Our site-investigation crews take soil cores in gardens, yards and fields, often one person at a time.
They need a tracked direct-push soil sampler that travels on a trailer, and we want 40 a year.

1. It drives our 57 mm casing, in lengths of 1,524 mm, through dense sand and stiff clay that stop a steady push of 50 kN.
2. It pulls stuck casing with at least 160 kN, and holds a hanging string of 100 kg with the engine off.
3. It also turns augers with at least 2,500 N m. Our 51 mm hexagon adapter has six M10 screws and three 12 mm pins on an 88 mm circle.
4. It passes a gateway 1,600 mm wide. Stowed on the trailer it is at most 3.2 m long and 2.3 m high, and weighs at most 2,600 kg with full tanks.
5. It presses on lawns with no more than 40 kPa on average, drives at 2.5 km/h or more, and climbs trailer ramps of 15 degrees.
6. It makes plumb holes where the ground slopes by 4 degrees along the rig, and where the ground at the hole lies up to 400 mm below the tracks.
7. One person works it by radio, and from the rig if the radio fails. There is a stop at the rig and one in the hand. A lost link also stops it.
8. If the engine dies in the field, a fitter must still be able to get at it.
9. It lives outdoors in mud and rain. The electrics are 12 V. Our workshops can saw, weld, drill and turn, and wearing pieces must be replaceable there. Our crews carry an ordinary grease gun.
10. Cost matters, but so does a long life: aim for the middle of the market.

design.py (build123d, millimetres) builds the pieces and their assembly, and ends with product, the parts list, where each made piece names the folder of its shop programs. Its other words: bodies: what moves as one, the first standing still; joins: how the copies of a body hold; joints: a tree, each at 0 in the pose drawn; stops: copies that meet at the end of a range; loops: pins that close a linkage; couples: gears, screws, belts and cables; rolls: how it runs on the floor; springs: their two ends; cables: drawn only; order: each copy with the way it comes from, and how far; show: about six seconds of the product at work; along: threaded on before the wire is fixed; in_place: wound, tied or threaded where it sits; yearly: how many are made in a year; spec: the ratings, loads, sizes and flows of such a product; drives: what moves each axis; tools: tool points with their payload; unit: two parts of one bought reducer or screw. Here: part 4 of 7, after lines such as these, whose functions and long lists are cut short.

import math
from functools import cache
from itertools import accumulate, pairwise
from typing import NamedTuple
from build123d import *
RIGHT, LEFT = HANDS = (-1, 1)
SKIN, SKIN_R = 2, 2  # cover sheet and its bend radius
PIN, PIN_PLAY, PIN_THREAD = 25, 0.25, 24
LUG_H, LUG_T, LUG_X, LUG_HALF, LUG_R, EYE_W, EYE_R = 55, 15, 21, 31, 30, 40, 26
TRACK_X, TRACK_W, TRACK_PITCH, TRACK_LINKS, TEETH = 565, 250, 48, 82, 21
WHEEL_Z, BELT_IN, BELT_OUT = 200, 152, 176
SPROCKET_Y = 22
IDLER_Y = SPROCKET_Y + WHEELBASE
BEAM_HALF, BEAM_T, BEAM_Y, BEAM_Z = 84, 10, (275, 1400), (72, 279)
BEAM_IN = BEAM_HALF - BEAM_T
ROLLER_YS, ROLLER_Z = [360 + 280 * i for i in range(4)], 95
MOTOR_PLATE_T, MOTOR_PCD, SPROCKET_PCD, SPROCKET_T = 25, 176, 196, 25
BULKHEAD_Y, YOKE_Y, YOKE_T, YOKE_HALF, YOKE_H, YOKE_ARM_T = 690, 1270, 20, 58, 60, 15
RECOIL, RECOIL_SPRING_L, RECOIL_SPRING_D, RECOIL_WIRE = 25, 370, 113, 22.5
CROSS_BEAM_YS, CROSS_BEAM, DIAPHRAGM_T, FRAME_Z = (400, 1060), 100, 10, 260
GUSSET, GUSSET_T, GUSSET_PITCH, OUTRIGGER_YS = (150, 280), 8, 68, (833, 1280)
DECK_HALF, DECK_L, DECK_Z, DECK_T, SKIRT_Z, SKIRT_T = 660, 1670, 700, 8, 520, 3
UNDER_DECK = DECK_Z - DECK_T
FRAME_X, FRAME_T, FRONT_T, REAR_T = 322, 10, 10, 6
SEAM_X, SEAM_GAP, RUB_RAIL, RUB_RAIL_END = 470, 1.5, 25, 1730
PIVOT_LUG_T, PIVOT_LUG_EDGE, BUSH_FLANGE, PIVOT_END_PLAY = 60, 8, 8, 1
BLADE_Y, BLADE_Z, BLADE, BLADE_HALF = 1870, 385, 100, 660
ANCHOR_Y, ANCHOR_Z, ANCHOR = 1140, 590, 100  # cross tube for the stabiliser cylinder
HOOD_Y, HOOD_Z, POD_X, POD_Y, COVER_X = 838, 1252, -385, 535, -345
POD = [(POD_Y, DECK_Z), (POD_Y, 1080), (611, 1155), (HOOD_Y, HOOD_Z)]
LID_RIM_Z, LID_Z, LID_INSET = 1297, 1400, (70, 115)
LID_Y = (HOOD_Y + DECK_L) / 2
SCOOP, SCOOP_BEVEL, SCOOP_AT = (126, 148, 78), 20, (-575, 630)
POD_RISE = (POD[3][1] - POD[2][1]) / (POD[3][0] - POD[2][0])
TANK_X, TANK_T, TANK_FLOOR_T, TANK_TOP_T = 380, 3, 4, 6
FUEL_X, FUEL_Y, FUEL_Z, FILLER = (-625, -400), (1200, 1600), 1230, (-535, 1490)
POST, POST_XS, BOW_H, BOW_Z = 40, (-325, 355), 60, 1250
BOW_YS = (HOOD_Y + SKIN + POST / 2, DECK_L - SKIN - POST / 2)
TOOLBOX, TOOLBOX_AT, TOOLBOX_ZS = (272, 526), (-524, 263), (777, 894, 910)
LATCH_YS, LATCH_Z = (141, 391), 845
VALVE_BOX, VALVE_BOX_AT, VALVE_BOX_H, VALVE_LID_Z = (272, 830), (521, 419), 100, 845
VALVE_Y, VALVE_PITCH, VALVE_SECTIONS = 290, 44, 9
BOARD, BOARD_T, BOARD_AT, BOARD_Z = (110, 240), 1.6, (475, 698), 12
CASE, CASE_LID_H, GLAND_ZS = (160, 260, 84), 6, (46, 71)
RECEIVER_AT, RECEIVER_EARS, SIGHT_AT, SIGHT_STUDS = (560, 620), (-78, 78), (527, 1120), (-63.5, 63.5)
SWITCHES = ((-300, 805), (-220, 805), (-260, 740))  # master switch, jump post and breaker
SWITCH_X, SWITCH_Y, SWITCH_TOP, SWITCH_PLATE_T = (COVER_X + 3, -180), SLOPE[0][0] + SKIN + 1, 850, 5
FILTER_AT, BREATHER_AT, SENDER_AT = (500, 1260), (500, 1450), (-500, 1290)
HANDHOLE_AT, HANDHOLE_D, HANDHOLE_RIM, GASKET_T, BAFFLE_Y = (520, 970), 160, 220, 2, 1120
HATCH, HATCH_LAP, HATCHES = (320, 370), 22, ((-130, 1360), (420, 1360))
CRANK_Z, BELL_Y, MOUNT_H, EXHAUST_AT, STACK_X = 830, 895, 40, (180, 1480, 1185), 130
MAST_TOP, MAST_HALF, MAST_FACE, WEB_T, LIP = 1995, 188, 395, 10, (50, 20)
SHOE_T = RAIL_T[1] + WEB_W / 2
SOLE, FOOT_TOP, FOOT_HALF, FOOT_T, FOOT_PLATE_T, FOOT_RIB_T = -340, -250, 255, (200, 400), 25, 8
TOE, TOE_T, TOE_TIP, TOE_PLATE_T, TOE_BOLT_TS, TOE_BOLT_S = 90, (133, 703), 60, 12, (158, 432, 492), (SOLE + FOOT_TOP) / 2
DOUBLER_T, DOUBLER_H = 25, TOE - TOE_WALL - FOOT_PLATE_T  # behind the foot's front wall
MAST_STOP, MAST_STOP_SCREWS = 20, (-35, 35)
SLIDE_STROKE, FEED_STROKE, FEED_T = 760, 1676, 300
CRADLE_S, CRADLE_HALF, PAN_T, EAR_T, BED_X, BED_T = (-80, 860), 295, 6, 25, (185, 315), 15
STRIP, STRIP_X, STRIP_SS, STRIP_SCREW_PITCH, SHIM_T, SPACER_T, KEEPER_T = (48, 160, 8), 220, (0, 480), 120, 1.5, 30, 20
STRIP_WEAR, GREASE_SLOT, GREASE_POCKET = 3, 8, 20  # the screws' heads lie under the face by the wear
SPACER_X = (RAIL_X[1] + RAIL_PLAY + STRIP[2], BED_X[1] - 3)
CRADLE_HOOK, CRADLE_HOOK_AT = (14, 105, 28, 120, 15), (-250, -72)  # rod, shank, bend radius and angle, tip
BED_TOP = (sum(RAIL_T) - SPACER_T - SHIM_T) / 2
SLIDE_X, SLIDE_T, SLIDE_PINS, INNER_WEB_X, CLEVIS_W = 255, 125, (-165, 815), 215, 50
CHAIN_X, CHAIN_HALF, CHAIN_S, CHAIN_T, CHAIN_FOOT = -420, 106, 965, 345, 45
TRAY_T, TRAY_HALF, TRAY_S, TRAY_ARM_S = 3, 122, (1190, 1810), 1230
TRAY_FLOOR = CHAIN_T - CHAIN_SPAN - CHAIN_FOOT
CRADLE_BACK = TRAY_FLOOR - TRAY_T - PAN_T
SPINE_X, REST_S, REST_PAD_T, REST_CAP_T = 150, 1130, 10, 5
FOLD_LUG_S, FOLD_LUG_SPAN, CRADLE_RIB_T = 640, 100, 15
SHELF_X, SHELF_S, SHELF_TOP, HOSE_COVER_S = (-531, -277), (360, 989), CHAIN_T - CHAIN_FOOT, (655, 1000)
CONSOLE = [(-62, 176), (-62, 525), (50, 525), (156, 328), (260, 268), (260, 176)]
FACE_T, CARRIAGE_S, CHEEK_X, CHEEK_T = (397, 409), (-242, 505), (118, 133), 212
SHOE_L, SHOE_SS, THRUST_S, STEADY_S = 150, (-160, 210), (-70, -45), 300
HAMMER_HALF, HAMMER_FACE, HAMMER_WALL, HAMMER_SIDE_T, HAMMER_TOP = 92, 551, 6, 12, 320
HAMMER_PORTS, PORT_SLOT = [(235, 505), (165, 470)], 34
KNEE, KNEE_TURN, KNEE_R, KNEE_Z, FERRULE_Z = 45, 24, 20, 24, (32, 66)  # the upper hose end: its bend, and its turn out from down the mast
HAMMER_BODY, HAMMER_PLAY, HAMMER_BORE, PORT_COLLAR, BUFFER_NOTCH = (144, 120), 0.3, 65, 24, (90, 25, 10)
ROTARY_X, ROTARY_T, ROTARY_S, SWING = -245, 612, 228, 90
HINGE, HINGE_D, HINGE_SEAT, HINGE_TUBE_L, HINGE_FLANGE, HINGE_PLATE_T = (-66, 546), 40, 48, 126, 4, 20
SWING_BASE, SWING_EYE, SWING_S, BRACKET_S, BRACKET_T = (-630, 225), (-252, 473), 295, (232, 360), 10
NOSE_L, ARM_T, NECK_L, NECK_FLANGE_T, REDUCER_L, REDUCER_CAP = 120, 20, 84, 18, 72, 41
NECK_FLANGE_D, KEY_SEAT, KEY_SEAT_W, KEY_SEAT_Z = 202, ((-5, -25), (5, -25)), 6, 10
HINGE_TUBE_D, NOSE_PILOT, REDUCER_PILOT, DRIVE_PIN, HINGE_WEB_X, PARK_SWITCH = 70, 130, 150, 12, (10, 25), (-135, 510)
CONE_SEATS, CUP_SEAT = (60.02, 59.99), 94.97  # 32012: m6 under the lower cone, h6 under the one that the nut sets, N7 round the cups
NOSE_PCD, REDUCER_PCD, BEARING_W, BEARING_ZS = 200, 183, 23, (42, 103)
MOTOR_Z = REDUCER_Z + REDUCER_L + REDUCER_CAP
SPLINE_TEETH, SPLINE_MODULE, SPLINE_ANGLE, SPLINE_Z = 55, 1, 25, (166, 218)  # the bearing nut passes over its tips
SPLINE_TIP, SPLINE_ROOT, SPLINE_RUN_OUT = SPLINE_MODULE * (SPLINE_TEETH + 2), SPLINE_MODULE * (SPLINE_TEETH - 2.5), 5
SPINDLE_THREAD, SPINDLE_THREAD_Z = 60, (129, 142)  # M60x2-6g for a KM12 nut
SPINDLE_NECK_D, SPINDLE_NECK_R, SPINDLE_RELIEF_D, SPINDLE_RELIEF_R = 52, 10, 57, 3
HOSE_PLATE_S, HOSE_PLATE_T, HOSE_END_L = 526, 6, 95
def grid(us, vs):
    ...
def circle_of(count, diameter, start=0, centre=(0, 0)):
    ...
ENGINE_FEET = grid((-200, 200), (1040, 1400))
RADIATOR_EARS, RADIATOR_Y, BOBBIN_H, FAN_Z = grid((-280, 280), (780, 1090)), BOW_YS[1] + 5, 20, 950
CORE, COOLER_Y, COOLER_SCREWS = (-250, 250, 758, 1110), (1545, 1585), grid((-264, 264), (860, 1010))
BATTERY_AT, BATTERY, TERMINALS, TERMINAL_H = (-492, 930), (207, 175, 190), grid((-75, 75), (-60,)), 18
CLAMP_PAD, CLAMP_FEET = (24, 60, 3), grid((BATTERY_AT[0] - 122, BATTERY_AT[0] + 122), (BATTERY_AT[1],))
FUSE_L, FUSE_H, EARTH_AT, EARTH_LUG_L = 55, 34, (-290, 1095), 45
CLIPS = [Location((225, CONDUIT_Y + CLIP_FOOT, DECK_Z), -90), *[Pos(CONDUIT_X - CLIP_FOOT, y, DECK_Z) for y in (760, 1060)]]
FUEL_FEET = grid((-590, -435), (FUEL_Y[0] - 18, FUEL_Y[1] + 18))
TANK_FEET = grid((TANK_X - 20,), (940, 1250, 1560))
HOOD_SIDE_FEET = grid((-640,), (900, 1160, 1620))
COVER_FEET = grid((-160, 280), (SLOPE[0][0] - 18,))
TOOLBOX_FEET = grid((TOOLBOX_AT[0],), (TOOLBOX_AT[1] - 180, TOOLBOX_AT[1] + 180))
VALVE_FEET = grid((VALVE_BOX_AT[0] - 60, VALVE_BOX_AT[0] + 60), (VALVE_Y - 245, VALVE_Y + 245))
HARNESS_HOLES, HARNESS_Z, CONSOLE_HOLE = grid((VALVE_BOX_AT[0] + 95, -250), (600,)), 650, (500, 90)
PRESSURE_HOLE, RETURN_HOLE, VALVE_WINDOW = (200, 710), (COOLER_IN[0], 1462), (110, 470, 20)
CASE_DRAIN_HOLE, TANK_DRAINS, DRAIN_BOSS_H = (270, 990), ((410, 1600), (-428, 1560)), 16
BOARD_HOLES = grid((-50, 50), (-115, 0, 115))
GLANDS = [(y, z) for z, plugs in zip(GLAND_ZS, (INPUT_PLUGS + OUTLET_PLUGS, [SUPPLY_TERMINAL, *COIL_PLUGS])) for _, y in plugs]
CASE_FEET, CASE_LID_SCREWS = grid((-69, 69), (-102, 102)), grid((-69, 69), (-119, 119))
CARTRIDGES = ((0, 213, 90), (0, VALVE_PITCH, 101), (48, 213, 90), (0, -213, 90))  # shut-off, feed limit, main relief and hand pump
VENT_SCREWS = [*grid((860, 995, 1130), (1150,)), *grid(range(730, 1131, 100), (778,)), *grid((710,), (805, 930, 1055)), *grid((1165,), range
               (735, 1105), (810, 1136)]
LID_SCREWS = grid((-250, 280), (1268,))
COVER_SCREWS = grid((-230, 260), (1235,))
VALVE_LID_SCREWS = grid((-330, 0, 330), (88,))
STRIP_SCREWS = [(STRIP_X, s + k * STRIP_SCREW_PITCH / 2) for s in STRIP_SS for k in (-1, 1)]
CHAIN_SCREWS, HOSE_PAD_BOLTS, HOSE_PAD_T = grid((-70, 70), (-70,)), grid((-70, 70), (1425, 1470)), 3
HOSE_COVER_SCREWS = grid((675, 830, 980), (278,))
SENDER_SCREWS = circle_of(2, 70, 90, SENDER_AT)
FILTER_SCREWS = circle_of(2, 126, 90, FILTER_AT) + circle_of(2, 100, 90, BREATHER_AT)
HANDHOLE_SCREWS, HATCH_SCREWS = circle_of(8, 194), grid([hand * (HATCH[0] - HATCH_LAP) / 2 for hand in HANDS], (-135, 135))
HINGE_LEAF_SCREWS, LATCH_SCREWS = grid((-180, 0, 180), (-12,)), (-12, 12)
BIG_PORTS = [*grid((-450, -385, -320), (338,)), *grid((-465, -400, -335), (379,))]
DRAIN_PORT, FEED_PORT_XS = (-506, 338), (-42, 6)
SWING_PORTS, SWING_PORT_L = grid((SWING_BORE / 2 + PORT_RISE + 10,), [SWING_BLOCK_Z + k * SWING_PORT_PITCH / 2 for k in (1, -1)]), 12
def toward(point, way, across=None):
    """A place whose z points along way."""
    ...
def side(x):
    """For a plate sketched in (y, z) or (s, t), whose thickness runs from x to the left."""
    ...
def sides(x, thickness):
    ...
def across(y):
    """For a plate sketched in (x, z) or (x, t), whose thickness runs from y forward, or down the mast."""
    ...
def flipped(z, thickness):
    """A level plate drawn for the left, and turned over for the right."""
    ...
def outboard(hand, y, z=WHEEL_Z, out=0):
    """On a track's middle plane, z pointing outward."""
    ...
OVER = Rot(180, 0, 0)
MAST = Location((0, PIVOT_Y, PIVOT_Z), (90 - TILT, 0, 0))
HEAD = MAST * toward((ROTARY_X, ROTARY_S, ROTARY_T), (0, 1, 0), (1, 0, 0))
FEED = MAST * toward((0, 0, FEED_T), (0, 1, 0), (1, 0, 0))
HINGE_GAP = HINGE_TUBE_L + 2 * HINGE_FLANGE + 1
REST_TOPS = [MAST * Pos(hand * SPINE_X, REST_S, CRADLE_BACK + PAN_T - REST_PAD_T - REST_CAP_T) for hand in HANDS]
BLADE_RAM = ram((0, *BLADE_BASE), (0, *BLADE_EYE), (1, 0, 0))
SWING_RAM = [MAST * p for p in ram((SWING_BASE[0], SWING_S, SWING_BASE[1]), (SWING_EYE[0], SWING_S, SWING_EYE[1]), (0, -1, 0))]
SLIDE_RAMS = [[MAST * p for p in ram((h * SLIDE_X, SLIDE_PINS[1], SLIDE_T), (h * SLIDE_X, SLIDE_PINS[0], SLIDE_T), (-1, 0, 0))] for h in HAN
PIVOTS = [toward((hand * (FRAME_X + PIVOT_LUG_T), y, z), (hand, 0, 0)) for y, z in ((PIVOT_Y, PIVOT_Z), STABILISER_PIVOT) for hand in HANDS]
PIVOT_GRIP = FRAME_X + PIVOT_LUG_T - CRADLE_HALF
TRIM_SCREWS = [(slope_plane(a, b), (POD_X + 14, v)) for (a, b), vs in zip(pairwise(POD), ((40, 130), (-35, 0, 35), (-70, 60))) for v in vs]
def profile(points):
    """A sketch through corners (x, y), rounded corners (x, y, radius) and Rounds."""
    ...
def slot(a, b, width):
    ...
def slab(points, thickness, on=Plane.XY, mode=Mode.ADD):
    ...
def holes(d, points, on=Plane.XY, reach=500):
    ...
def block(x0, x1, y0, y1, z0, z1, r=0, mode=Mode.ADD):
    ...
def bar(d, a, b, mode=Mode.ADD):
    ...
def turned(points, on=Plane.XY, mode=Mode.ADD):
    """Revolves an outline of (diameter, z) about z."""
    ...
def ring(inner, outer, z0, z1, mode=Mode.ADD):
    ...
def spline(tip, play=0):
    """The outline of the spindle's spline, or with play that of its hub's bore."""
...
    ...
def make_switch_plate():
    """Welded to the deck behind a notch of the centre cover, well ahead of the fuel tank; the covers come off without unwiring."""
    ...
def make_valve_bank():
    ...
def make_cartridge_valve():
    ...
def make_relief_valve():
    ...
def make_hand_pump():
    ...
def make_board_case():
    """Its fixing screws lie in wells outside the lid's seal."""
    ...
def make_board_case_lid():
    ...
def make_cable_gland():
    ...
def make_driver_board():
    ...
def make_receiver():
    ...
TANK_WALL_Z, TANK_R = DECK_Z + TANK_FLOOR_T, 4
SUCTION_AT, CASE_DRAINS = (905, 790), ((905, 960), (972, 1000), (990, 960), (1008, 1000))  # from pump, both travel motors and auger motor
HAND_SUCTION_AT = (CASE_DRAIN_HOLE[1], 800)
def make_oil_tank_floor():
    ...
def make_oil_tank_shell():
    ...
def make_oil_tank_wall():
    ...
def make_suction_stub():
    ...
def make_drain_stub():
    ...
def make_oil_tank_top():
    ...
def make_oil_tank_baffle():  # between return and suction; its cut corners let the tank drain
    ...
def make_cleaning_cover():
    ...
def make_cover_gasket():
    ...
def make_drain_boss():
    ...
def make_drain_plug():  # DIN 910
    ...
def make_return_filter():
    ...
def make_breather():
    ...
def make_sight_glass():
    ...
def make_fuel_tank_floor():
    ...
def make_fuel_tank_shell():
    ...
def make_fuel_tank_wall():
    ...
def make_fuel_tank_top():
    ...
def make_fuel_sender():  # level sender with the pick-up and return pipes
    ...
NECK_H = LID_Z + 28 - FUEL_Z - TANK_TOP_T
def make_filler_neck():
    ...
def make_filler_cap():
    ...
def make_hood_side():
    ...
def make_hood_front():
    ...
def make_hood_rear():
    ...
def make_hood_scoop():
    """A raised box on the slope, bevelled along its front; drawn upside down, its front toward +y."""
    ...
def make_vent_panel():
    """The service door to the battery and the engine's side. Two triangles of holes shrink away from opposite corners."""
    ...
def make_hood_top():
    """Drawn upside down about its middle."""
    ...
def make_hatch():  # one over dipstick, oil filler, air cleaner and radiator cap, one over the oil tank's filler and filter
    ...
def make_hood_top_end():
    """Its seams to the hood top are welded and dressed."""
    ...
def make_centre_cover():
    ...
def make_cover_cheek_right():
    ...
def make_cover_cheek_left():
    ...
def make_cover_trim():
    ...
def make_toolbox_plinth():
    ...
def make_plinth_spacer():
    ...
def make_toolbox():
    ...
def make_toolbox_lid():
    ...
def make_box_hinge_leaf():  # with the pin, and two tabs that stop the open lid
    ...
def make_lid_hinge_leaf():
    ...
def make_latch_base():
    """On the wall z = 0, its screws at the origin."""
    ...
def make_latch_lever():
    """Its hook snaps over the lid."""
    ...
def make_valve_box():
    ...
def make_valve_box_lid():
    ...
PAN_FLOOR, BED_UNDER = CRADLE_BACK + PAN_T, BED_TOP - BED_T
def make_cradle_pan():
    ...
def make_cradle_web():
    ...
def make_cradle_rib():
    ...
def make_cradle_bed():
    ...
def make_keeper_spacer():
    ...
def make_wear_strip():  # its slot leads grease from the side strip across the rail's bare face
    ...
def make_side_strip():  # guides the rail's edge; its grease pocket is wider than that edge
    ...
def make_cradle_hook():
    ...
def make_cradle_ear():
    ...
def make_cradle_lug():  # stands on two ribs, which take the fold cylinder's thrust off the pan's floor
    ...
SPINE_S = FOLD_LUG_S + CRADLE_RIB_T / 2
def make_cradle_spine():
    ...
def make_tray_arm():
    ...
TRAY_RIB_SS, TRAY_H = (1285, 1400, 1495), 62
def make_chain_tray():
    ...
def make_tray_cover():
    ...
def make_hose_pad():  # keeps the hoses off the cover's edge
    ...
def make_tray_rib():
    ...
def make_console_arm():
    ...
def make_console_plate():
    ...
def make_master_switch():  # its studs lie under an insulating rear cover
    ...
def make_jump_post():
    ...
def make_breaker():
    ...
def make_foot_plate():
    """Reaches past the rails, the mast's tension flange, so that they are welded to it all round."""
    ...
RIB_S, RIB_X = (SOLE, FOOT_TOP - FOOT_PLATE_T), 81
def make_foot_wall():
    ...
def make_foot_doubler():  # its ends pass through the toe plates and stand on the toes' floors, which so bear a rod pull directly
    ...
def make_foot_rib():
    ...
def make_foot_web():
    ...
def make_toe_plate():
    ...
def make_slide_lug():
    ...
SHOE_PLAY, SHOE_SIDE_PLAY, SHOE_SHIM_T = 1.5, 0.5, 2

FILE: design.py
@cache
def make_spindle():
    (lower, upper), (tight, free), (low, high), (start, end) = BEARING_ZS, CONE_SEATS, SPINDLE_THREAD_Z, SPLINE_Z
    relief = [(SPINDLE_RELIEF_D, z, SPINDLE_RELIEF_R) for z in (low - 4, low - 1.5)]
    neck = [(SPINDLE_NECK_D, z, SPINDLE_NECK_R) for z in (high + 4, start - 4)]
    outline = [(0, 6), (58, 6), (58, 8), (106, 8), (108, 9), (108, 28), (72, 28), (72, lower - 1), (70, lower), (tight, lower), (tight, lower + BEARING_W),
               (free, lower + BEARING_W), (free, upper + BEARING_W - 3), *relief, (SPINDLE_THREAD, low), (SPINDLE_THREAD, high), *neck,
               (SPLINE_TIP, start), (SPLINE_TIP, end - 1), (SPLINE_TIP - 2, end), (0, end)]
    with BuildPart() as part:
        revolve(Plane.XZ * profile([(d / 2, *rest) for d, *rest in outline]), Axis.Z)
        with BuildSketch(Plane.XY.offset(end)):
            Circle(SPLINE_TIP / 2 + 2)
            Polygon(*spline(SPLINE_TIP + 0.2), align=None, mode=Mode.SUBTRACT)
        extrude(amount=start - SPLINE_RUN_OUT - end, mode=Mode.SUBTRACT)
        holes(10, circle_of(6, 88), reach=30)  # the screws of the 51 mm hexagon adapter bear its pull
        holes(DRIVE_PIN, circle_of(3, 88, 30), reach=30)  # its three ISO 8734 pins bear the torque
        slab(slot(*KEY_SEAT, KEY_SEAT_W), KEY_SEAT_Z, mode=Mode.SUBTRACT)
        tapped(10, 8.5, 16, 22, (0, 0, 6), (0, 0, 1))
    return part.part


@cache
def make_bearing_cone():  # 32012
    with BuildPart() as part:
        turned([(60, 0), (86, 0), (78, BEARING_W - 1), (60, BEARING_W - 1)])
    return part.part


@cache
def make_bearing_cup():  # 32012
    with BuildPart() as part:
        turned([(84.3, 5), (95, 5), (95, BEARING_W), (77.75, BEARING_W)])
    return part.part


@cache
def make_spindle_nut():  # KM12
    with BuildPart() as part:
        ring(SPINDLE_THREAD, 80, 0, 11)
        with PolarLocations(40, 4):
            Box(6, 7, 30, mode=Mode.SUBTRACT)
    return part.part


@cache
def make_spindle_seal():
    with BuildPart() as part:
        turned([(72, 0), (100, 0), (100, 10), (94, 10), (94, 3), (78, 3), (76, 8), (72, 8)])
    return part.part


MOTOR_BOLTS = circle_of(4, 130, 45)  # round an SAE A pilot of 82.55


@cache
def make_reducer_housing():
    top, pilot = REDUCER_L + REDUCER_CAP, REDUCER_PILOT - 0.06
    with BuildPart() as part:
        turned([(80.2, -6), (pilot, -6), (pilot, 0), (200, 0), (200, 22), (196, 24), (198, 26), (198, REDUCER_L), (166, REDUCER_L), (154, top), (82.55, top),
                (82.55, top - 8), (50.2, top - 8), (50.2, 64), (164, 64), (164, 8), (80.2, 8)])
        holes(9, circle_of(16, REDUCER_PCD))
        holes(12, MOTOR_BOLTS, Plane.XY.offset(top), 22)
    return part.part


@cache
def make_reducer_carrier():  # with its three planets
    with BuildPart() as part:
        turned([(0, -85), (80, -85), (80, 8.5), (150, 8.5), (150, 20), (0, 20)])
        with Locations((0, 0, 37)), PolarLocations(51, 3):
            Cylinder(30.2, 34)
        ring(46, 150, 54, 63.5)
        slab(spline(SPLINE_TIP + 0.5, 0.1), 65, Plane.XY.offset(-85), Mode.SUBTRACT)
    return part.part


@cache
def make_reducer_sun():
    with BuildPart() as part:
        turned([(0, 20.5), (41, 20.5), (41, 64), (50, 66), (50, 104), (32, 104), (32, 68), (0, 68)])
        block(0, 19.3, -5, 5, 68, 104, mode=Mode.SUBTRACT)
    return part.part


MOTOR_PORTS, DRAIN_Z, BLEED_Z = [(18, 85), (18, 140)], 36, 188


@cache
def make_auger_motor():
    with BuildPart() as part:
        turned([(0, -6), (82.5, -6), (82.5, 0), (152, 0), (152, 14), (80, 14), (80, 55), (0, 55)])
        block(-46, 46, -46, 46, 55, 165, 30)
        block(-50, -20, 1, 35, 62, 162, 4)
        block(-42, 42, -42, 42, 165, 205, 28)
        bar(26, (0, 30, DRAIN_Z), (0, 46, DRAIN_Z))
        holes(13.5, MOTOR_BOLTS, reach=15)
        turned([(0, -6), (32.1, -6), (32.1, 29.9), (50.2, 29.9), (50.2, 49.6), (0, 49.6)], mode=Mode.SUBTRACT)
        holes(22, MOTOR_PORTS, Plane.YZ.offset(-50), 16)
        holes(14, [(0, BLEED_Z)], Plane.XZ.offset(42), 12)
        holes(14, [(0, DRAIN_Z)], Plane.XZ.offset(-46), 12)
    return part.part


@cache
def make_auger_motor_shaft():  # with its 10 x 8 key
    with BuildPart() as part:
        ring(0, 32, -44, 49.5)
        ring(0, 50, 30, 49.5)
        block(0, 19, -5, 5, -42, -10)
    return part.part


# ---------------------------------------------------------------- Places of repeated pieces
def pin_end(grip):
    """From a pin's head to the face that its nut sits on."""
    return Pos(0, 0, -grip) * OVER


def elbows(ports, angles):
    return [MAST * across(HOSE_PLATE_S) * Location(port, angle) for port, angle in zip(ports, angles)]


ENDS = (Location(), OVER)
ROLLERS = grid(HANDS, ROLLER_YS)
GUIDE_SPOTS = grid((7.5 - BEAM_IN, BEAM_IN - 7.5), (-YOKE_H / 2 - 8, YOKE_H / 2 + 8))
ADJUSTERS = [toward((h * TRACK_X, BULKHEAD_Y, WHEEL_Z), (0, 1, 0), (h, 0, 0)) for h in HANDS]
DIAPHRAGMS = [[Pos(h * TRACK_X, 0, 0) * across(y + wall) for h in HANDS for wall in (DIAPHRAGM_T - CROSS_BEAM / 2, CROSS_BEAM / 2)] for y in CROSS_BEAM_YS]
FRAME_LUGS = [Pos(0, CROSS_BEAM_YS[0], FRAME_Z), Location((0, ANCHOR_Y + ANCHOR / 2, ANCHOR_Z), (-90, 0, 0))]
LATCHES = [toward((TOOLBOX_AT[0] - TOOLBOX[0] / 2, y, LATCH_Z), (-1, 0, 0), (0, -1, 0)) for y in LATCH_YS]
LID_HINGE = Pos(TOOLBOX_AT[0] + TOOLBOX[0] / 2, TOOLBOX_AT[1], TOOLBOX_ZS[1])
BANK_AT, CASE_AT = Pos(VALVE_BOX_AT[0], VALVE_Y, DECK_Z + SKIN), Pos(*BOARD_AT, DECK_Z + SKIN)
MASTER, JUMP_POST, BREAKER = [across(SWITCH_Y) * Pos(*p) for p in SWITCHES]
MINUS_POLE, PLUS_POLE = [Pos(*BATTERY_AT, DECK_Z) * Pos(*p, BATTERY[2]) for p in TERMINALS]
HATCH_FIXINGS = [Pos(x + u, y + v, LID_Z) for x, y in HATCHES for u, v in HATCH_SCREWS]
STRIP_SEAT, TOE_X, SWING_GRIP = STRIP[2] - STRIP_WEAR, FOOT_HALF + TOE_PLATE_T + TOE / 2, BRACKET_S[1] - BRACKET_S[0]
TOE_HEADS = [MAST * toward((h * (TOE_X + TOE / 2), TOE_BOLT_S, t), (h, 0, 0)) for h, t in grid(HANDS, TOE_BOLT_TS)]
TOE_NUTS = [MAST * toward((h * FOOT_HALF, TOE_BOLT_S, t), (-h, 0, 0)) for h, t in grid(HANDS, TOE_BOLT_TS)]
SIDE_STRIPS = [MAST * toward((h * SPACER_X[0], s, BED_TOP + SPACER_T / 2), (-h, 0, 0), (0, 0, 1)) for h, s in grid(HANDS, STRIP_SS)]
MAST_STOPS = [MAST * Location((h * (MAST_HALF - WEB_T - MAST_STOP / 2), MAST_TOP - MAST_STOP, SHOE_T), 90 + 90 * h) for h in HANDS]
ANCHOR_PINS = [MAST * toward((h * CRADLE_HALF, SLIDE_PINS[1], SLIDE_T), (h, 0, 0)) for h in HANDS]
CLEVIS_PINS = [MAST * Pos(h * SLIDE_X, SLIDE_PINS[0], SLIDE_T - CLEVIS_W / 2) * OVER for h in HANDS]
SWING_PINS = [MAST * toward((x, s, t), (0, 1, 0)) for (x, t), s in ((SWING_BASE, BRACKET_S[1]), (SWING_EYE, ROTARY_S + NOSE_L + ARM_T))]
SHOE_STUDS = [MAST * toward((h * CHEEK_X[1], s, SHOE_T), (h, 0, 0), (0, 1, 0)) for h, s in grid(HANDS, SHOE_SS)]
SHOES = [place * Pos(0, 0, SHOE_SHIM_T) for place in SHOE_STUDS]
COVER_BOLTS = [MAST * toward((x, s, t), (hand, 0, 0)) for hand, x in zip(HANDS, SHELF_X) for s, t in HOSE_COVER_SCREWS]
PARK_AT = MAST * toward((PARK_SWITCH[0], HAMMER_TOP + HINGE_PLATE_T + HINGE_GAP, PARK_SWITCH[1]), (0, 1, 0))
UNDER_TRAY_COVER = MAST * Pos(CHAIN_X, 0, TRAY_FLOOR + TRAY_H - HOSE_PAD_T)
BEARINGS = [HEAD * Pos(0, 0, BEARING_ZS[0]), HEAD * Pos(0, 0, BEARING_ZS[1] + BEARING_W) * OVER]
MOTOR_ELBOWS = [HEAD * toward((-50, y, MOTOR_Z + z), (-1, 0, 0), (0, 1, -2)) for y, z in MOTOR_PORTS]
DRAIN, BLEED = HEAD * toward((0, 46, MOTOR_Z + DRAIN_Z), (0, 1, 0), (-4, 0, -1)), HEAD * toward((0, -42, MOTOR_Z + BLEED_Z), (0, -1, 0))
HAMMER_FITTINGS = [MAST * toward((-HAMMER_BODY[0] / 2 - PORT_COLLAR, s, t), (-1, 0, 0), way)
                   for (s, t), way in zip(HAMMER_PORTS, (Vector(0, -1, 0).rotate(Axis.X, -KNEE_TURN), None))]
SWING_ELBOWS = [SWING_RAM[0] * toward((0, y, z), (0, 1, 0), (-1, 0, 0)) for y, z in SWING_PORTS]
FEED_ELBOWS = [FEED * toward((x, -72, FEED_TOP - 20), (0, -1, 0), (0, 0, -1)) for x in FEED_PORT_XS]
BIG_ELBOWS, SMALL_ELBOWS = elbows(BIG_PORTS, (70, 70, 34, 70, 70, 30)), elbows([DRAIN_PORT], (90,))


if __name__ == "__main__":
    assembly = Compound(children=[
        *[Pos(h * TRACK_X, 0, 0) * make_left_beam_half() for h in HANDS],  # Left beam half
        *[Pos(h * TRACK_X, 0, 0) * make_right_beam_half() for h in HANDS],  # Right beam half
        *[Pos(h * TRACK_X + x, 0, WHEEL_Z + z) * across(BEAM_Y[1]) * make_square_bar() for h in HANDS for x, z in GUIDE_SPOTS],  # Yoke guide
        *[Pos(h * TRACK_X, 0, 0) * across(BULKHEAD_Y) * make_beam_bulkhead() for h in HANDS],  # Beam bulkhead
        *[place * make_front_diaphragm() for place in DIAPHRAGMS[0]],  # Front diaphragm
        *[place * make_rear_diaphragm() for place in DIAPHRAGMS[1]],  # Rear diaphragm
        *[Pos(h * TRACK_X, 0, 0) * across(BEAM_Y[0]) * make_beam_cap() for h in HANDS],  # Beam cap
        *[place * make_motor_plate() for place in sides(TRACK_X - BEAM_HALF - MOTOR_PLATE_T, MOTOR_PLATE_T)],  # Motor plate
        *[Pos(0, y, FRAME_Z - CROSS_BEAM / 2) * side(BEAM_HALF - TRACK_X) * make_cross_beam() for y in CROSS_BEAM_YS],  # Cross beam
        *[place * make_frame_plate() for place in sides(FRAME_X, FRAME_T)],  # Frame plate
        *[across(y + (k * GUSSET_PITCH + GUSSET_T) / 2) * place * make_frame_gusset() for y, k in grid(CROSS_BEAM_YS, (-1, 1)) for place in flipped(0, GUSSET_T)],  # Frame gusset
        *[place * make_stabiliser_boss() for place in PIVOTS[2:]],  # Stabiliser boss
        Pos(0, ANCHOR_Y, ANCHOR_Z) * side(-FRAME_X) * make_anchor_tube(),  # Anchor tube-1
        *[foot * place * make_cylinder_lug() for foot in FRAME_LUGS for place in sides(LUG_X, LUG_T)],  # Frame lug
        across(FRONT_T) * make_front_plate(),  # Front plate-1
        across(FRONT_T) * flipped(0, FRONT_T)[0] * make_right_wing(),  # Right wing-1
        across(FRONT_T) * make_left_wing(),  # Left wing-1
        across(DECK_L) * make_rear_plate(),  # Rear plate-1
        *[across(y) * place * make_outrigger() for y in OUTRIGGER_YS for place in flipped(0, REAR_T)],  # Outrigger
        Pos(0, 0, UNDER_DECK) * make_deck_plate(),  # Deck plate-1
        *[place * make_skirt() for place in sides(DECK_HALF - SKIRT_T, SKIRT_T)],  # Skirt
        *[Pos(h * (DECK_HALF + RUB_RAIL / 2), FRONT_T, DECK_Z - RUB_RAIL / 2) * Rot(-90, 0, 0) * make_rub_rail() for h in HANDS],  # Rub rail
        Pos(0, RUB_RAIL_END - RUB_RAIL / 2, DECK_Z - RUB_RAIL / 2) * side(-DECK_HALF) * make_rear_rail(),  # Rear rail-1
        *[place * make_pivot_lug() for place in sides(FRAME_X, PIVOT_LUG_T)],  # Pivot lug
        *[Pos(x, y, DECK_Z) * make_hood_post() for x, y in grid(POST_XS, BOW_YS)],  # Hood post
        *[Pos(0, y, BOW_Z) * side(POST_XS[0] - POST / 2) * make_hood_bow() for y in BOW_YS],  # Hood bow
        across(RADIATOR_Y + 3) * make_radiator_frame(),  # Radiator frame-1
        across(SWITCH_Y + SWITCH_PLATE_T) * make_switch_plate(),  # Switch plate-1
        *[Pos(top.position.X, top.position.Y, DECK_Z) * make_rest_post() for top in REST_TOPS],  # Rest post
        *[top * make_rest_cap() for top in REST_TOPS],  # Rest cap
        *[Pos(0, BATTERY_AT[1] + k * (BATTERY[1] / 2 + 7.7), DECK_Z + 7.5) * side(BATTERY_AT[0] - 90) * make_square_bar() for k in (-1, 1)],  # Battery stop
        *[top * Pos(0, 0, REST_CAP_T) * make_rest_pad() for top in REST_TOPS],  # Rest pad
        *[Pos(x, y, UNDER_DECK) * make_grommet(DECK_T) for x, y in (HARNESS_HOLES[1], PRESSURE_HOLE, RETURN_HOLE, CASE_DRAIN_HOLE)],  # Deck grommet
        *[place * Pos(HARNESS_HOLES[0][1], HARNESS_Z) * make_grommet(FRAME_T) for place in sides(FRAME_X, FRAME_T)],  # Frame grommet
        *[place * make_pivot_bush() for place in PIVOTS],  # Pivot bush
        Pos(0, BLADE_Y, BLADE_Z) * side(-BLADE_HALF) * make_stabiliser_tube(),  # Stabiliser tube-1
        *[place * make_stabiliser_arm() for place in sides(CRADLE_HALF, EAR_T)],  # Stabiliser arm
        *[Location((0, BLADE_Y - BLADE / 2, BLADE_Z), (90, 0, 0)) * place * make_cylinder_lug() for place in sides(LUG_X, LUG_T)],  # Stabiliser lug
        *[place * make_stabiliser_end() for place in sides(BLADE_HALF, 10)],  # Stabiliser end
        Pos(0, *RACK_RAIL) * side(-BLADE_HALF) * make_rack_rail(),  # Rack rail-1
        *[place * make_pivot_pin() for place in PIVOTS[2:]],  # Stabiliser pin
        *[place * Pos(0, 0, -PIVOT_GRIP) * OVER * make_nut(36) for place in PIVOTS[2:]],  # Stabiliser nut
        BLADE_RAM[0] * make_stabiliser_barrel(),  # Stabiliser barrel-1
        BLADE_RAM[1] * make_stabiliser_rod(),  # Stabiliser rod-1
        *[place * side(LUG_X + LUG_T) * make_cylinder_pin() for place in BLADE_RAM],  # Stabiliser cylinder pin
        *[place * side(LUG_X + LUG_T) * pin_end(2 * (LUG_X + LUG_T)) * make_nut(20) for place in BLADE_RAM],  # Stabiliser cylinder nut, thread lock
        *[place * make_track_adjuster() for place in ADJUSTERS],  # Track adjuster
        *[place * make_adjuster_ram() for place in ADJUSTERS],  # Adjuster ram
        *[toward((h * TRACK_X, YOKE_Y - RECOIL_SPRING_L, WHEEL_Z), (0, 1, 0)) * make_recoil_spring() for h in HANDS],  # Recoil spring
        *[Pos(h * TRACK_X, 0, 0) * across(YOKE_Y + YOKE_T) * make_yoke_head() for h in HANDS],  # Yoke head
        *[Pos(h * TRACK_X, 0, 0) * place * make_yoke_arm() for h in HANDS for place in sides(YOKE_HALF, YOKE_ARM_T)],  # Yoke arm
        *[toward((h * TRACK_X, YOKE_Y + YOKE_T, WHEEL_Z), (0, 1, 0)) * make_nut(20) for h in HANDS],  # Recoil nut, thread lock
        *[toward((h * TRACK_X, BULKHEAD_Y - 15, WHEEL_Z), (0, -1, 0)) * make_nut(20) for h in HANDS],  # Adjuster nut, thread lock
        *[outboard(h, IDLER_Y) * make_idler_axle() for h in HANDS],  # Idler axle
        *[outboard(h, IDLER_Y) * make_idler() for h in HANDS],  # Idler
        *[outboard(h, IDLER_Y) * end * Pos(0, 0, YOKE_HALF + YOKE_ARM_T) * make_bolt(12, 35) for h in HANDS for end in ENDS],  # Idler bolt, thread lock
        *[outboard(h, y, ROLLER_Z) * make_roller_axle() for h, y in ROLLERS],  # Roller axle
        *[outboard(h, y, ROLLER_Z) * make_roller() for h, y in ROLLERS],  # Roller
        *[outboard(h, y, ROLLER_Z) * end * Pos(0, 0, BEAM_HALF) * make_bolt(12, 25) for h, y in ROLLERS for end in ENDS],  # Roller bolt, thread lock
        *[outboard(h, SPROCKET_Y) * make_travel_motor() for h in HANDS],  # Travel motor
        *[outboard(h, SPROCKET_Y) * make_travel_hub() for h in HANDS],  # Travel hub
        *[outboard(h, SPROCKET_Y, out=-BEAM_HALF - MOTOR_PLATE_T) * Pos(*p) * OVER * make_cap_screw(12, 45) for h in HANDS for p in circle_of(8, MOTOR_PCD)],  # Travel motor screw
        *[outboard(h, SPROCKET_Y, out=-SPROCKET_T / 2) * make_sprocket() for h in HANDS],  # Sprocket
        *[outboard(h, SPROCKET_Y, out=SPROCKET_T / 2) * Pos(*p) * make_cap_screw(12, 40) for h in HANDS for p in circle_of(8, SPROCKET_PCD)],  # Sprocket screw
        *[Pos(h * TRACK_X, SPROCKET_Y, WHEEL_Z) * make_rubber_track() for h in HANDS],  # Rubber track
        across(RADIATOR_Y) * make_radiator_seal(),  # Radiator seal-1
        *[across(RADIATOR_Y) * Pos(*p) * make_radiator_mount() for p in RADIATOR_EARS],  # Radiator mount
        Location() * make_radiator(),  # Radiator-1
        *[across(RADIATOR_Y) * Pos(*p) * end * make_nut(8) for end in (Pos(0, 0, -3) * OVER, Pos(0, 0, BOBBIN_H + 6)) for p in RADIATOR_EARS],  # Radiator nut, thread lock
        *[Pos(x, y, DECK_Z) * make_engine_mount() for x, y in ENGINE_FEET],  # Engine mount
        *[Pos(x, y, UNDER_DECK) * OVER * make_bolt(10, 20) for x, y in ENGINE_FEET],  # Mount bolt, thread lock
        Location() * make_engine(),  # Engine-1
        *[Pos(x, y, DECK_Z + MOUNT_H + 10) * make_nut(10) for x, y in ENGINE_FEET],  # Engine nut, thread lock

        Pos(0, 0, CRANK_Z) * across(BELL_Y) * make_pump(),  # Pump-1
        *[across(BELL_Y - 14) * Pos(*p) * make_cap_screw(12, 35) for p in PUMP_BOLTS],  # Pump screw
        Location() * make_muffler(),  # Muffler-1
        *[Pos(x, y, EXHAUST_AT[2] + 8) * make_cap_screw(8, 20) for x, y in MUFFLER_BOLTS],  # Muffler screw
        Location() * make_air_cleaner(),  # Air cleaner-1
        *[Pos(x, y, AIR_SHELF_Z + 6) * make_cap_screw(8, 20) for x, y in AIR_BOLTS],  # Air cleaner screw, thread lock
        Location() * make_intake_hose(),  # Intake hose-1
        Location() * make_oil_cooler(),  # Oil cooler-1
        *[across(COOLER_Y[1] - 6) * Pos(*p) * make_cap_screw(8, 16) for p in COOLER_SCREWS],  # Cooler screw, thread lock
        Pos(*BATTERY_AT, DECK_Z) * make_battery(),  # Battery-1
        *[Pos(*BATTERY_AT, DECK_Z) * Pos(h * (BATTERY[0] / 2 - 16), 0, BATTERY[2]) * make_clamp_pad() for h in (1, -1)],  # Clamp pad
        *[Location((*BATTERY_AT, DECK_Z), turn) * make_battery_clamp() for turn in (0, 180)],  # Battery clamp
        *[Pos(x, y, DECK_Z + SKIN) * make_cap_screw(8, 12) for x, y in CLAMP_FEET],  # Clamp screw, thread lock
        PLUS_POLE * make_main_fuse(),  # Main fuse-1
        MASTER * make_master_switch(),  # Master switch-1
        JUMP_POST * make_jump_post(),  # Jump post-1
        BREAKER * make_breaker(),  # Breaker-1
        *[place * make_nut(22) for place in (MASTER, *[place * Pos(0, 0, -SWITCH_PLATE_T) * OVER for place in (JUMP_POST, BREAKER)])],  # Switch nut
        Pos(*EARTH_AT, DECK_Z) * make_earth_lug(),  # Earth lug-1
        Pos(*EARTH_AT, DECK_Z + 3) * make_cap_screw(8, 12),  # Earth screw, thread lock-1
        *[place * make_cable_clip() for place in CLIPS],  # Cable clip
        *[place * Pos(0, 0, 2) * make_cap_screw(6, 10) for place in CLIPS],  # Clip screw, thread lock
        Pos(0, 0, DECK_Z) * make_fuel_tank_floor(),  # Fuel tank floor-1
        Location() * make_fuel_tank_shell(),  # Fuel tank shell-1
        side(FUEL_X[1] - TANK_T) * make_fuel_tank_wall(),  # Fuel tank wall-1
        Pos(0, 0, FUEL_Z) * make_fuel_tank_top(),  # Fuel tank top-1
        Pos(*FILLER, FUEL_Z + TANK_TOP_T) * make_filler_neck(),  # Filler neck-1
        Pos(*SENDER_AT, FUEL_Z + TANK_TOP_T) * make_fuel_sender(),  # Fuel sender-1
        *[Pos(x, y, FUEL_Z + TANK_TOP_T + 8) * make_cap_screw(6, 16) for x, y in SENDER_SCREWS],  # Sender screw, thread lock
        Pos(*VALVE_BOX_AT, DECK_Z) * make_valve_box(),  # Valve box-1
        BANK_AT * make_valve_bank(),  # Valve bank-1
        BANK_AT * Pos(*CARTRIDGES[0]) * make_cartridge_valve(),  # Shut-off valve-1
        BANK_AT * Pos(*CARTRIDGES[1]) * make_cartridge_valve(),  # Feed limit valve-1
        BANK_AT * Pos(*CARTRIDGES[2]) * make_relief_valve(),  # Main relief valve-1
        BANK_AT * Pos(*CARTRIDGES[3]) * make_hand_pump(),  # Hand pump-1
        *[Pos(x, y, DECK_Z + SKIN + 8) * make_cap_screw(8, 20) for x, y in VALVE_FEET],  # Valve screw, thread lock
        Pos(*HARNESS_HOLES[0], UNDER_DECK) * make_grommet(DECK_T + SKIN),  # Valve box grommet-1
        CASE_AT * make_board_case(),  # Board case-1
        *[CASE_AT * side(CASE[0] / 2) * Pos(*p) * make_cable_gland() for p in GLANDS],  # Cable gland
        *[CASE_AT * Pos(*p, 10) * make_cap_screw(6, 20) for p in CASE_FEET],  # Case screw, thread lock
        CASE_AT * Pos(0, 0, BOARD_Z) * make_driver_board(),  # Driver board-1
        *[CASE_AT * Pos(*p, BOARD_Z + BOARD_T) * make_board_screw() for p in BOARD_HOLES],  # Board screw
        CASE_AT * Pos(0, 0, CASE[2]) * make_board_case_lid(),  # Board case lid-1
        *[CASE_AT * Pos(*p, CASE[2] + CASE_LID_H) * make_cap_screw(6, 16) for p in CASE_LID_SCREWS],  # Case lid screw
        Pos(VALVE_BOX_AT[0] - 0.5, VALVE_BOX_AT[1], VALVE_LID_Z) * OVER * make_valve_box_lid(),  # Valve box lid-1
        *[Pos(*VALVE_BOX_AT, DECK_Z) * side(VALVE_BOX[0] / 2 + SKIN) * Pos(*p) * make_tapping_screw() for p in VALVE_LID_SCREWS],  # Valve lid screw
        Pos(0, 0, DECK_Z) * make_oil_tank_floor(),  # Oil tank floor-1
        Location() * make_oil_tank_shell(),  # Oil tank shell-1
        side(TANK_X) * make_oil_tank_wall(),  # Oil tank wall-1
        across(BAFFLE_Y) * make_oil_tank_baffle(),  # Oil tank baffle-1
        Pos(0, 0, HOOD_Z - TANK_TOP_T) * make_oil_tank_top(),  # Oil tank top-1
        toward((TANK_X, *SUCTION_AT), (-1, 0, 0)) * make_suction_stub(),  # Suction stub-1
        *[toward((TANK_X, *p), (-1, 0, 0)) * make_drain_stub() for p in (*CASE_DRAINS, HAND_SUCTION_AT)],  # Drain stub
        *[Pos(*p, DECK_Z) * make_drain_boss() for p in TANK_DRAINS],  # Drain boss
        *[Pos(*p, DECK_Z - DRAIN_BOSS_H) * OVER * make_drain_plug() for p in TANK_DRAINS],  # Drain plug
        *[Pos(x, y, TANK_WALL_Z) * make_cap_screw(8, 12) for x, y in FUEL_FEET + TANK_FEET],  # Tank screw, thread lock
        across(HOOD_Y) * Pos(*SIGHT_AT) * make_sight_glass(),  # Sight glass-1
        *[across(HOOD_Y + TANK_T) * Pos(SIGHT_AT[0], SIGHT_AT[1] + z) * OVER * make_nut(10) for z in SIGHT_STUDS],  # Sight glass nut
        Pos(*HANDHOLE_AT, HOOD_Z) * make_cover_gasket(),  # Cover gasket-1
        Pos(*HANDHOLE_AT, HOOD_Z + GASKET_T) * make_cleaning_cover(),  # Cleaning cover-1
        *[Pos(*HANDHOLE_AT, HOOD_Z + GASKET_T + TANK_TOP_T) * Pos(*p) * make_cap_screw(6, 16) for p in HANDHOLE_SCREWS],  # Cleaning cover screw, thread lock
        Pos(*FILTER_AT, HOOD_Z) * make_return_filter(),  # Return filter-1
        Pos(*BREATHER_AT, HOOD_Z) * make_breather(),  # Breather-1
        *[Pos(x, y, HOOD_Z + 8) * make_cap_screw(6, 16) for x, y in FILTER_SCREWS],  # Filter screw, thread lock
        across(0) * Pos(*RECEIVER_AT) * make_receiver(),  # Receiver-1
        *[across(-6) * Pos(RECEIVER_AT[0] + x, RECEIVER_AT[1]) * make_cap_screw(8, 16) for x in RECEIVER_EARS],  # Receiver screw, thread lock
        Location() * make_hood_side(),  # Hood side-1
        *[side(SKIN - DECK_HALF) * Pos(*p) * make_clinch_nut() for p in VENT_SCREWS],  # Vent nut
        Location() * make_hood_front(),  # Hood front-1
        Location() * make_hood_rear(),  # Hood rear-1
        Pos(*SCOOP_AT, POD[2][1] + POD_RISE * (SCOOP_AT[1] - POD[2][0]) + SCOOP[2]) * OVER * make_hood_scoop(),  # Hood scoop-1
        *[Pos(x, y, DECK_Z + SKIN) * make_cap_screw(8, 12) for x, y in HOOD_SIDE_FEET],  # Hood foot screw, thread lock
        Location() * make_centre_cover(),  # Centre cover-1
        side(COVER_X - SKIN) * make_cover_cheek_right(),  # Cover cheek right-1
        side(TANK_X - SKIN - 1) * make_cover_cheek_left(),  # Cover cheek left-1
        Location() * make_cover_trim(),  # Cover trim-1
        *[Pos(x, y, DECK_Z + SKIN) * make_cap_screw(8, 12) for x, y in COVER_FEET],  # Cover foot screw, thread lock
        *[plane.location * Pos(*spot, SKIN) * make_tapping_screw() for plane, spot in TRIM_SCREWS],  # Trim screw
        Pos(0, LID_Y, LID_Z) * OVER * make_hood_top(),  # Hood top-1
        *[Location((0, LID_Y, LID_Z), turn) * OVER * make_hood_top_end() for turn in (0, 180)],  # Hood top end
        *[place * Pos(0, 0, -SKIN) * OVER * make_weld_nut() for place in HATCH_FIXINGS],  # Hatch nut
        *[Pos(*p, LID_Z) * make_hatch() for p in HATCHES],  # Hatch
        *[place * Pos(0, 0, SKIN) * make_thumb_screw() for place in HATCH_FIXINGS],  # Hatch screw
        *[toward((x, y, z), (0, y - LID_Y, 0)) * make_tapping_screw() for y in (HOOD_Y, DECK_L) for x, z in LID_SCREWS + COVER_SCREWS],  # Hood screw
        Pos(*FILLER, FUEL_Z + TANK_TOP_T + NECK_H) * make_filler_cap(),  # Filler cap-1
        side(-DECK_HALF - SKIN) * make_vent_panel(),  # Vent panel-1
        *[side(-DECK_HALF - SKIN) * Pos(*p) * OVER * make_button_screw() for p in VENT_SCREWS],  # Vent screw
        Pos(*TOOLBOX_AT, TOOLBOX_ZS[0]) * OVER * make_toolbox_plinth(),  # Toolbox plinth-1
        *[Pos(x, y, DECK_Z) * make_plinth_spacer() for x, y in TOOLBOX_FEET],  # Plinth spacer
        Pos(*TOOLBOX_AT, TOOLBOX_ZS[0]) * make_toolbox(),  # Toolbox-1
        *[Pos(x, y, TOOLBOX_ZS[0] + SKIN) * make_cap_screw(8, 90) for x, y in TOOLBOX_FEET],  # Toolbox screw
        Pos(*TOOLBOX_AT, TOOLBOX_ZS[2]) * OVER * make_toolbox_lid(),  # Toolbox lid-1
        LID_HINGE * make_lid_hinge_leaf(),  # Lid hinge leaf-1
        LID_HINGE * make_box_hinge_leaf(),  # Box hinge leaf-1
        *[LID_HINGE * side(1.5) * Pos(*p) * make_tapping_screw() for p in HINGE_LEAF_SCREWS],  # Lid hinge screw
        *[place * make_latch_base() for place in LATCHES],  # Latch base
        *[place * make_latch_lever() for place in LATCHES],  # Latch lever
        *[place * Pos(x, 0, 3) * make_tapping_screw() for place in LATCHES for x in LATCH_SCREWS],  # Latch screw
        MAST * make_cradle_pan(),  # Cradle pan-1
        *[MAST * place * make_cradle_web() for place in sides(INNER_WEB_X, PAN_T)],  # Cradle web
        *[MAST * across(s + CRADLE_RIB_T / 2) * make_cradle_rib() for s in (0, FOLD_LUG_S - FOLD_LUG_SPAN, FOLD_LUG_S)],  # Cradle rib
        *[MAST * toward((h * SPINE_X, SPINE_S, PAN_FLOOR + POST / 2), (0, 1, 0)) * make_cradle_spine() for h in HANDS],  # Cradle spine
        *[MAST * place * make_cradle_bed() for place in flipped(BED_UNDER, BED_T)],  # Cradle bed
        *[MAST * place * make_keeper_spacer() for place in flipped(BED_TOP, SPACER_T)],  # Keeper spacer
        *[MAST * place * make_cradle_ear() for place in sides(CRADLE_HALF, EAR_T)],  # Cradle ear
        *[MAST * Pos(0, FOLD_LUG_S, CRADLE_BACK) * OVER * place * make_cradle_lug() for place in sides(LUG_X, LUG_T)],  # Cradle lug
        MAST * Pos(*CRADLE_HOOK_AT, CRADLE_BACK) * make_cradle_hook(),  # Cradle hook-1
        MAST * Pos(0, TRAY_ARM_S, PAN_FLOOR - POST / 2) * side(CHAIN_X - TRAY_HALF) * make_tray_arm(),  # Tray arm-1
        MAST * Pos(CHAIN_X, 0, TRAY_FLOOR) * make_chain_tray(),  # Chain tray-1
        MAST * Pos(CHAIN_X, 0, TRAY_FLOOR + TRAY_H) * make_tray_cover(),  # Tray cover-1
        *[MAST * Pos(CHAIN_X, 0, TRAY_FLOOR + TRAY_H + TRAY_T) * across(s) * make_tray_rib() for s in TRAY_RIB_SS],  # Tray rib
        MAST * Pos(0, 225, CONSOLE[0][1] - 10 - POST / 2) * side(CRADLE_HALF) * make_console_arm(),  # Console arm-1
        MAST * Pos(0, 0, CONSOLE[0][1] - 10) * make_console_plate(),  # Console plate-1
        UNDER_TRAY_COVER * make_hose_pad(),  # Hose pad-1
        *[UNDER_TRAY_COVER * Pos(*p) * OVER * make_bolt(6, 20) for p in HOSE_PAD_BOLTS],  # Hose pad bolt
        *[UNDER_TRAY_COVER * Pos(*p, HOSE_PAD_T + TRAY_T) * make_nut(6) for p in HOSE_PAD_BOLTS],  # Hose pad nut, thread lock
        *[MAST * Location((h * STRIP_X, s, BED_TOP), 90 - 90 * h) * make_wear_strip() for h, s in grid(HANDS, STRIP_SS)],  # Bed strip
        *[MAST * Pos(h * x, s, BED_TOP + STRIP_SEAT) * make_strip_screw() for h in HANDS for x, s in STRIP_SCREWS],  # Bed strip screw, thread lock
        *[place * make_side_strip() for place in SIDE_STRIPS],  # Side strip
        *[place * Pos(0, k * STRIP_SCREW_PITCH / 2, STRIP_SEAT) * make_strip_screw() for place in SIDE_STRIPS for k in (-1, 1)],  # Side strip screw, thread lock
        *[place * Pos(0, 0, SPACER_X[0] - SPACER_X[1]) * OVER * make_angled_nipple() for place in SIDE_STRIPS],  # Slide nipple
        *[base * make_slide_barrel() for base, _ in SLIDE_RAMS],  # Slide barrel
        *[eye * Rot(0, 0, 90) * make_slide_rod() for _, eye in SLIDE_RAMS],  # Slide rod
        *[place * make_anchor_pin() for place in ANCHOR_PINS],  # Anchor pin
        *[place * pin_end(CRADLE_HALF - INNER_WEB_X) * make_nut(20) for place in ANCHOR_PINS],  # Anchor nut, thread lock
        *[place * pin_end(CRADLE_HALF - INNER_WEB_X + PIN_THREAD) * make_grease_nipple() for place in ANCHOR_PINS],  # Anchor nipple
        MAST * across(FOOT_TOP) * make_foot_plate(),  # Foot plate-1
        *[MAST * Pos(0, 0, t) * make_foot_wall() for t in (FOOT_T[0], FOOT_T[1] - FOOT_RIB_T)],  # Foot wall
        MAST * Pos(0, 0, FOOT_T[1] - FOOT_RIB_T - DOUBLER_T) * make_foot_doubler(),  # Foot doubler-1
        *[MAST * place * make_foot_rib() for place in sides(RIB_X, FOOT_RIB_T)],  # Foot rib
        *[MAST * place * make_foot_web() for place in flipped(FEED_T - FOOT_RIB_T / 2, FOOT_RIB_T)],  # Foot web
        *[MAST * place * make_toe_plate() for place in sides(FOOT_HALF, TOE_PLATE_T)],  # Toe plate
        *[MAST * place * make_slide_lug() for place in flipped(SLIDE_T - 10, 20)],  # Slide lug
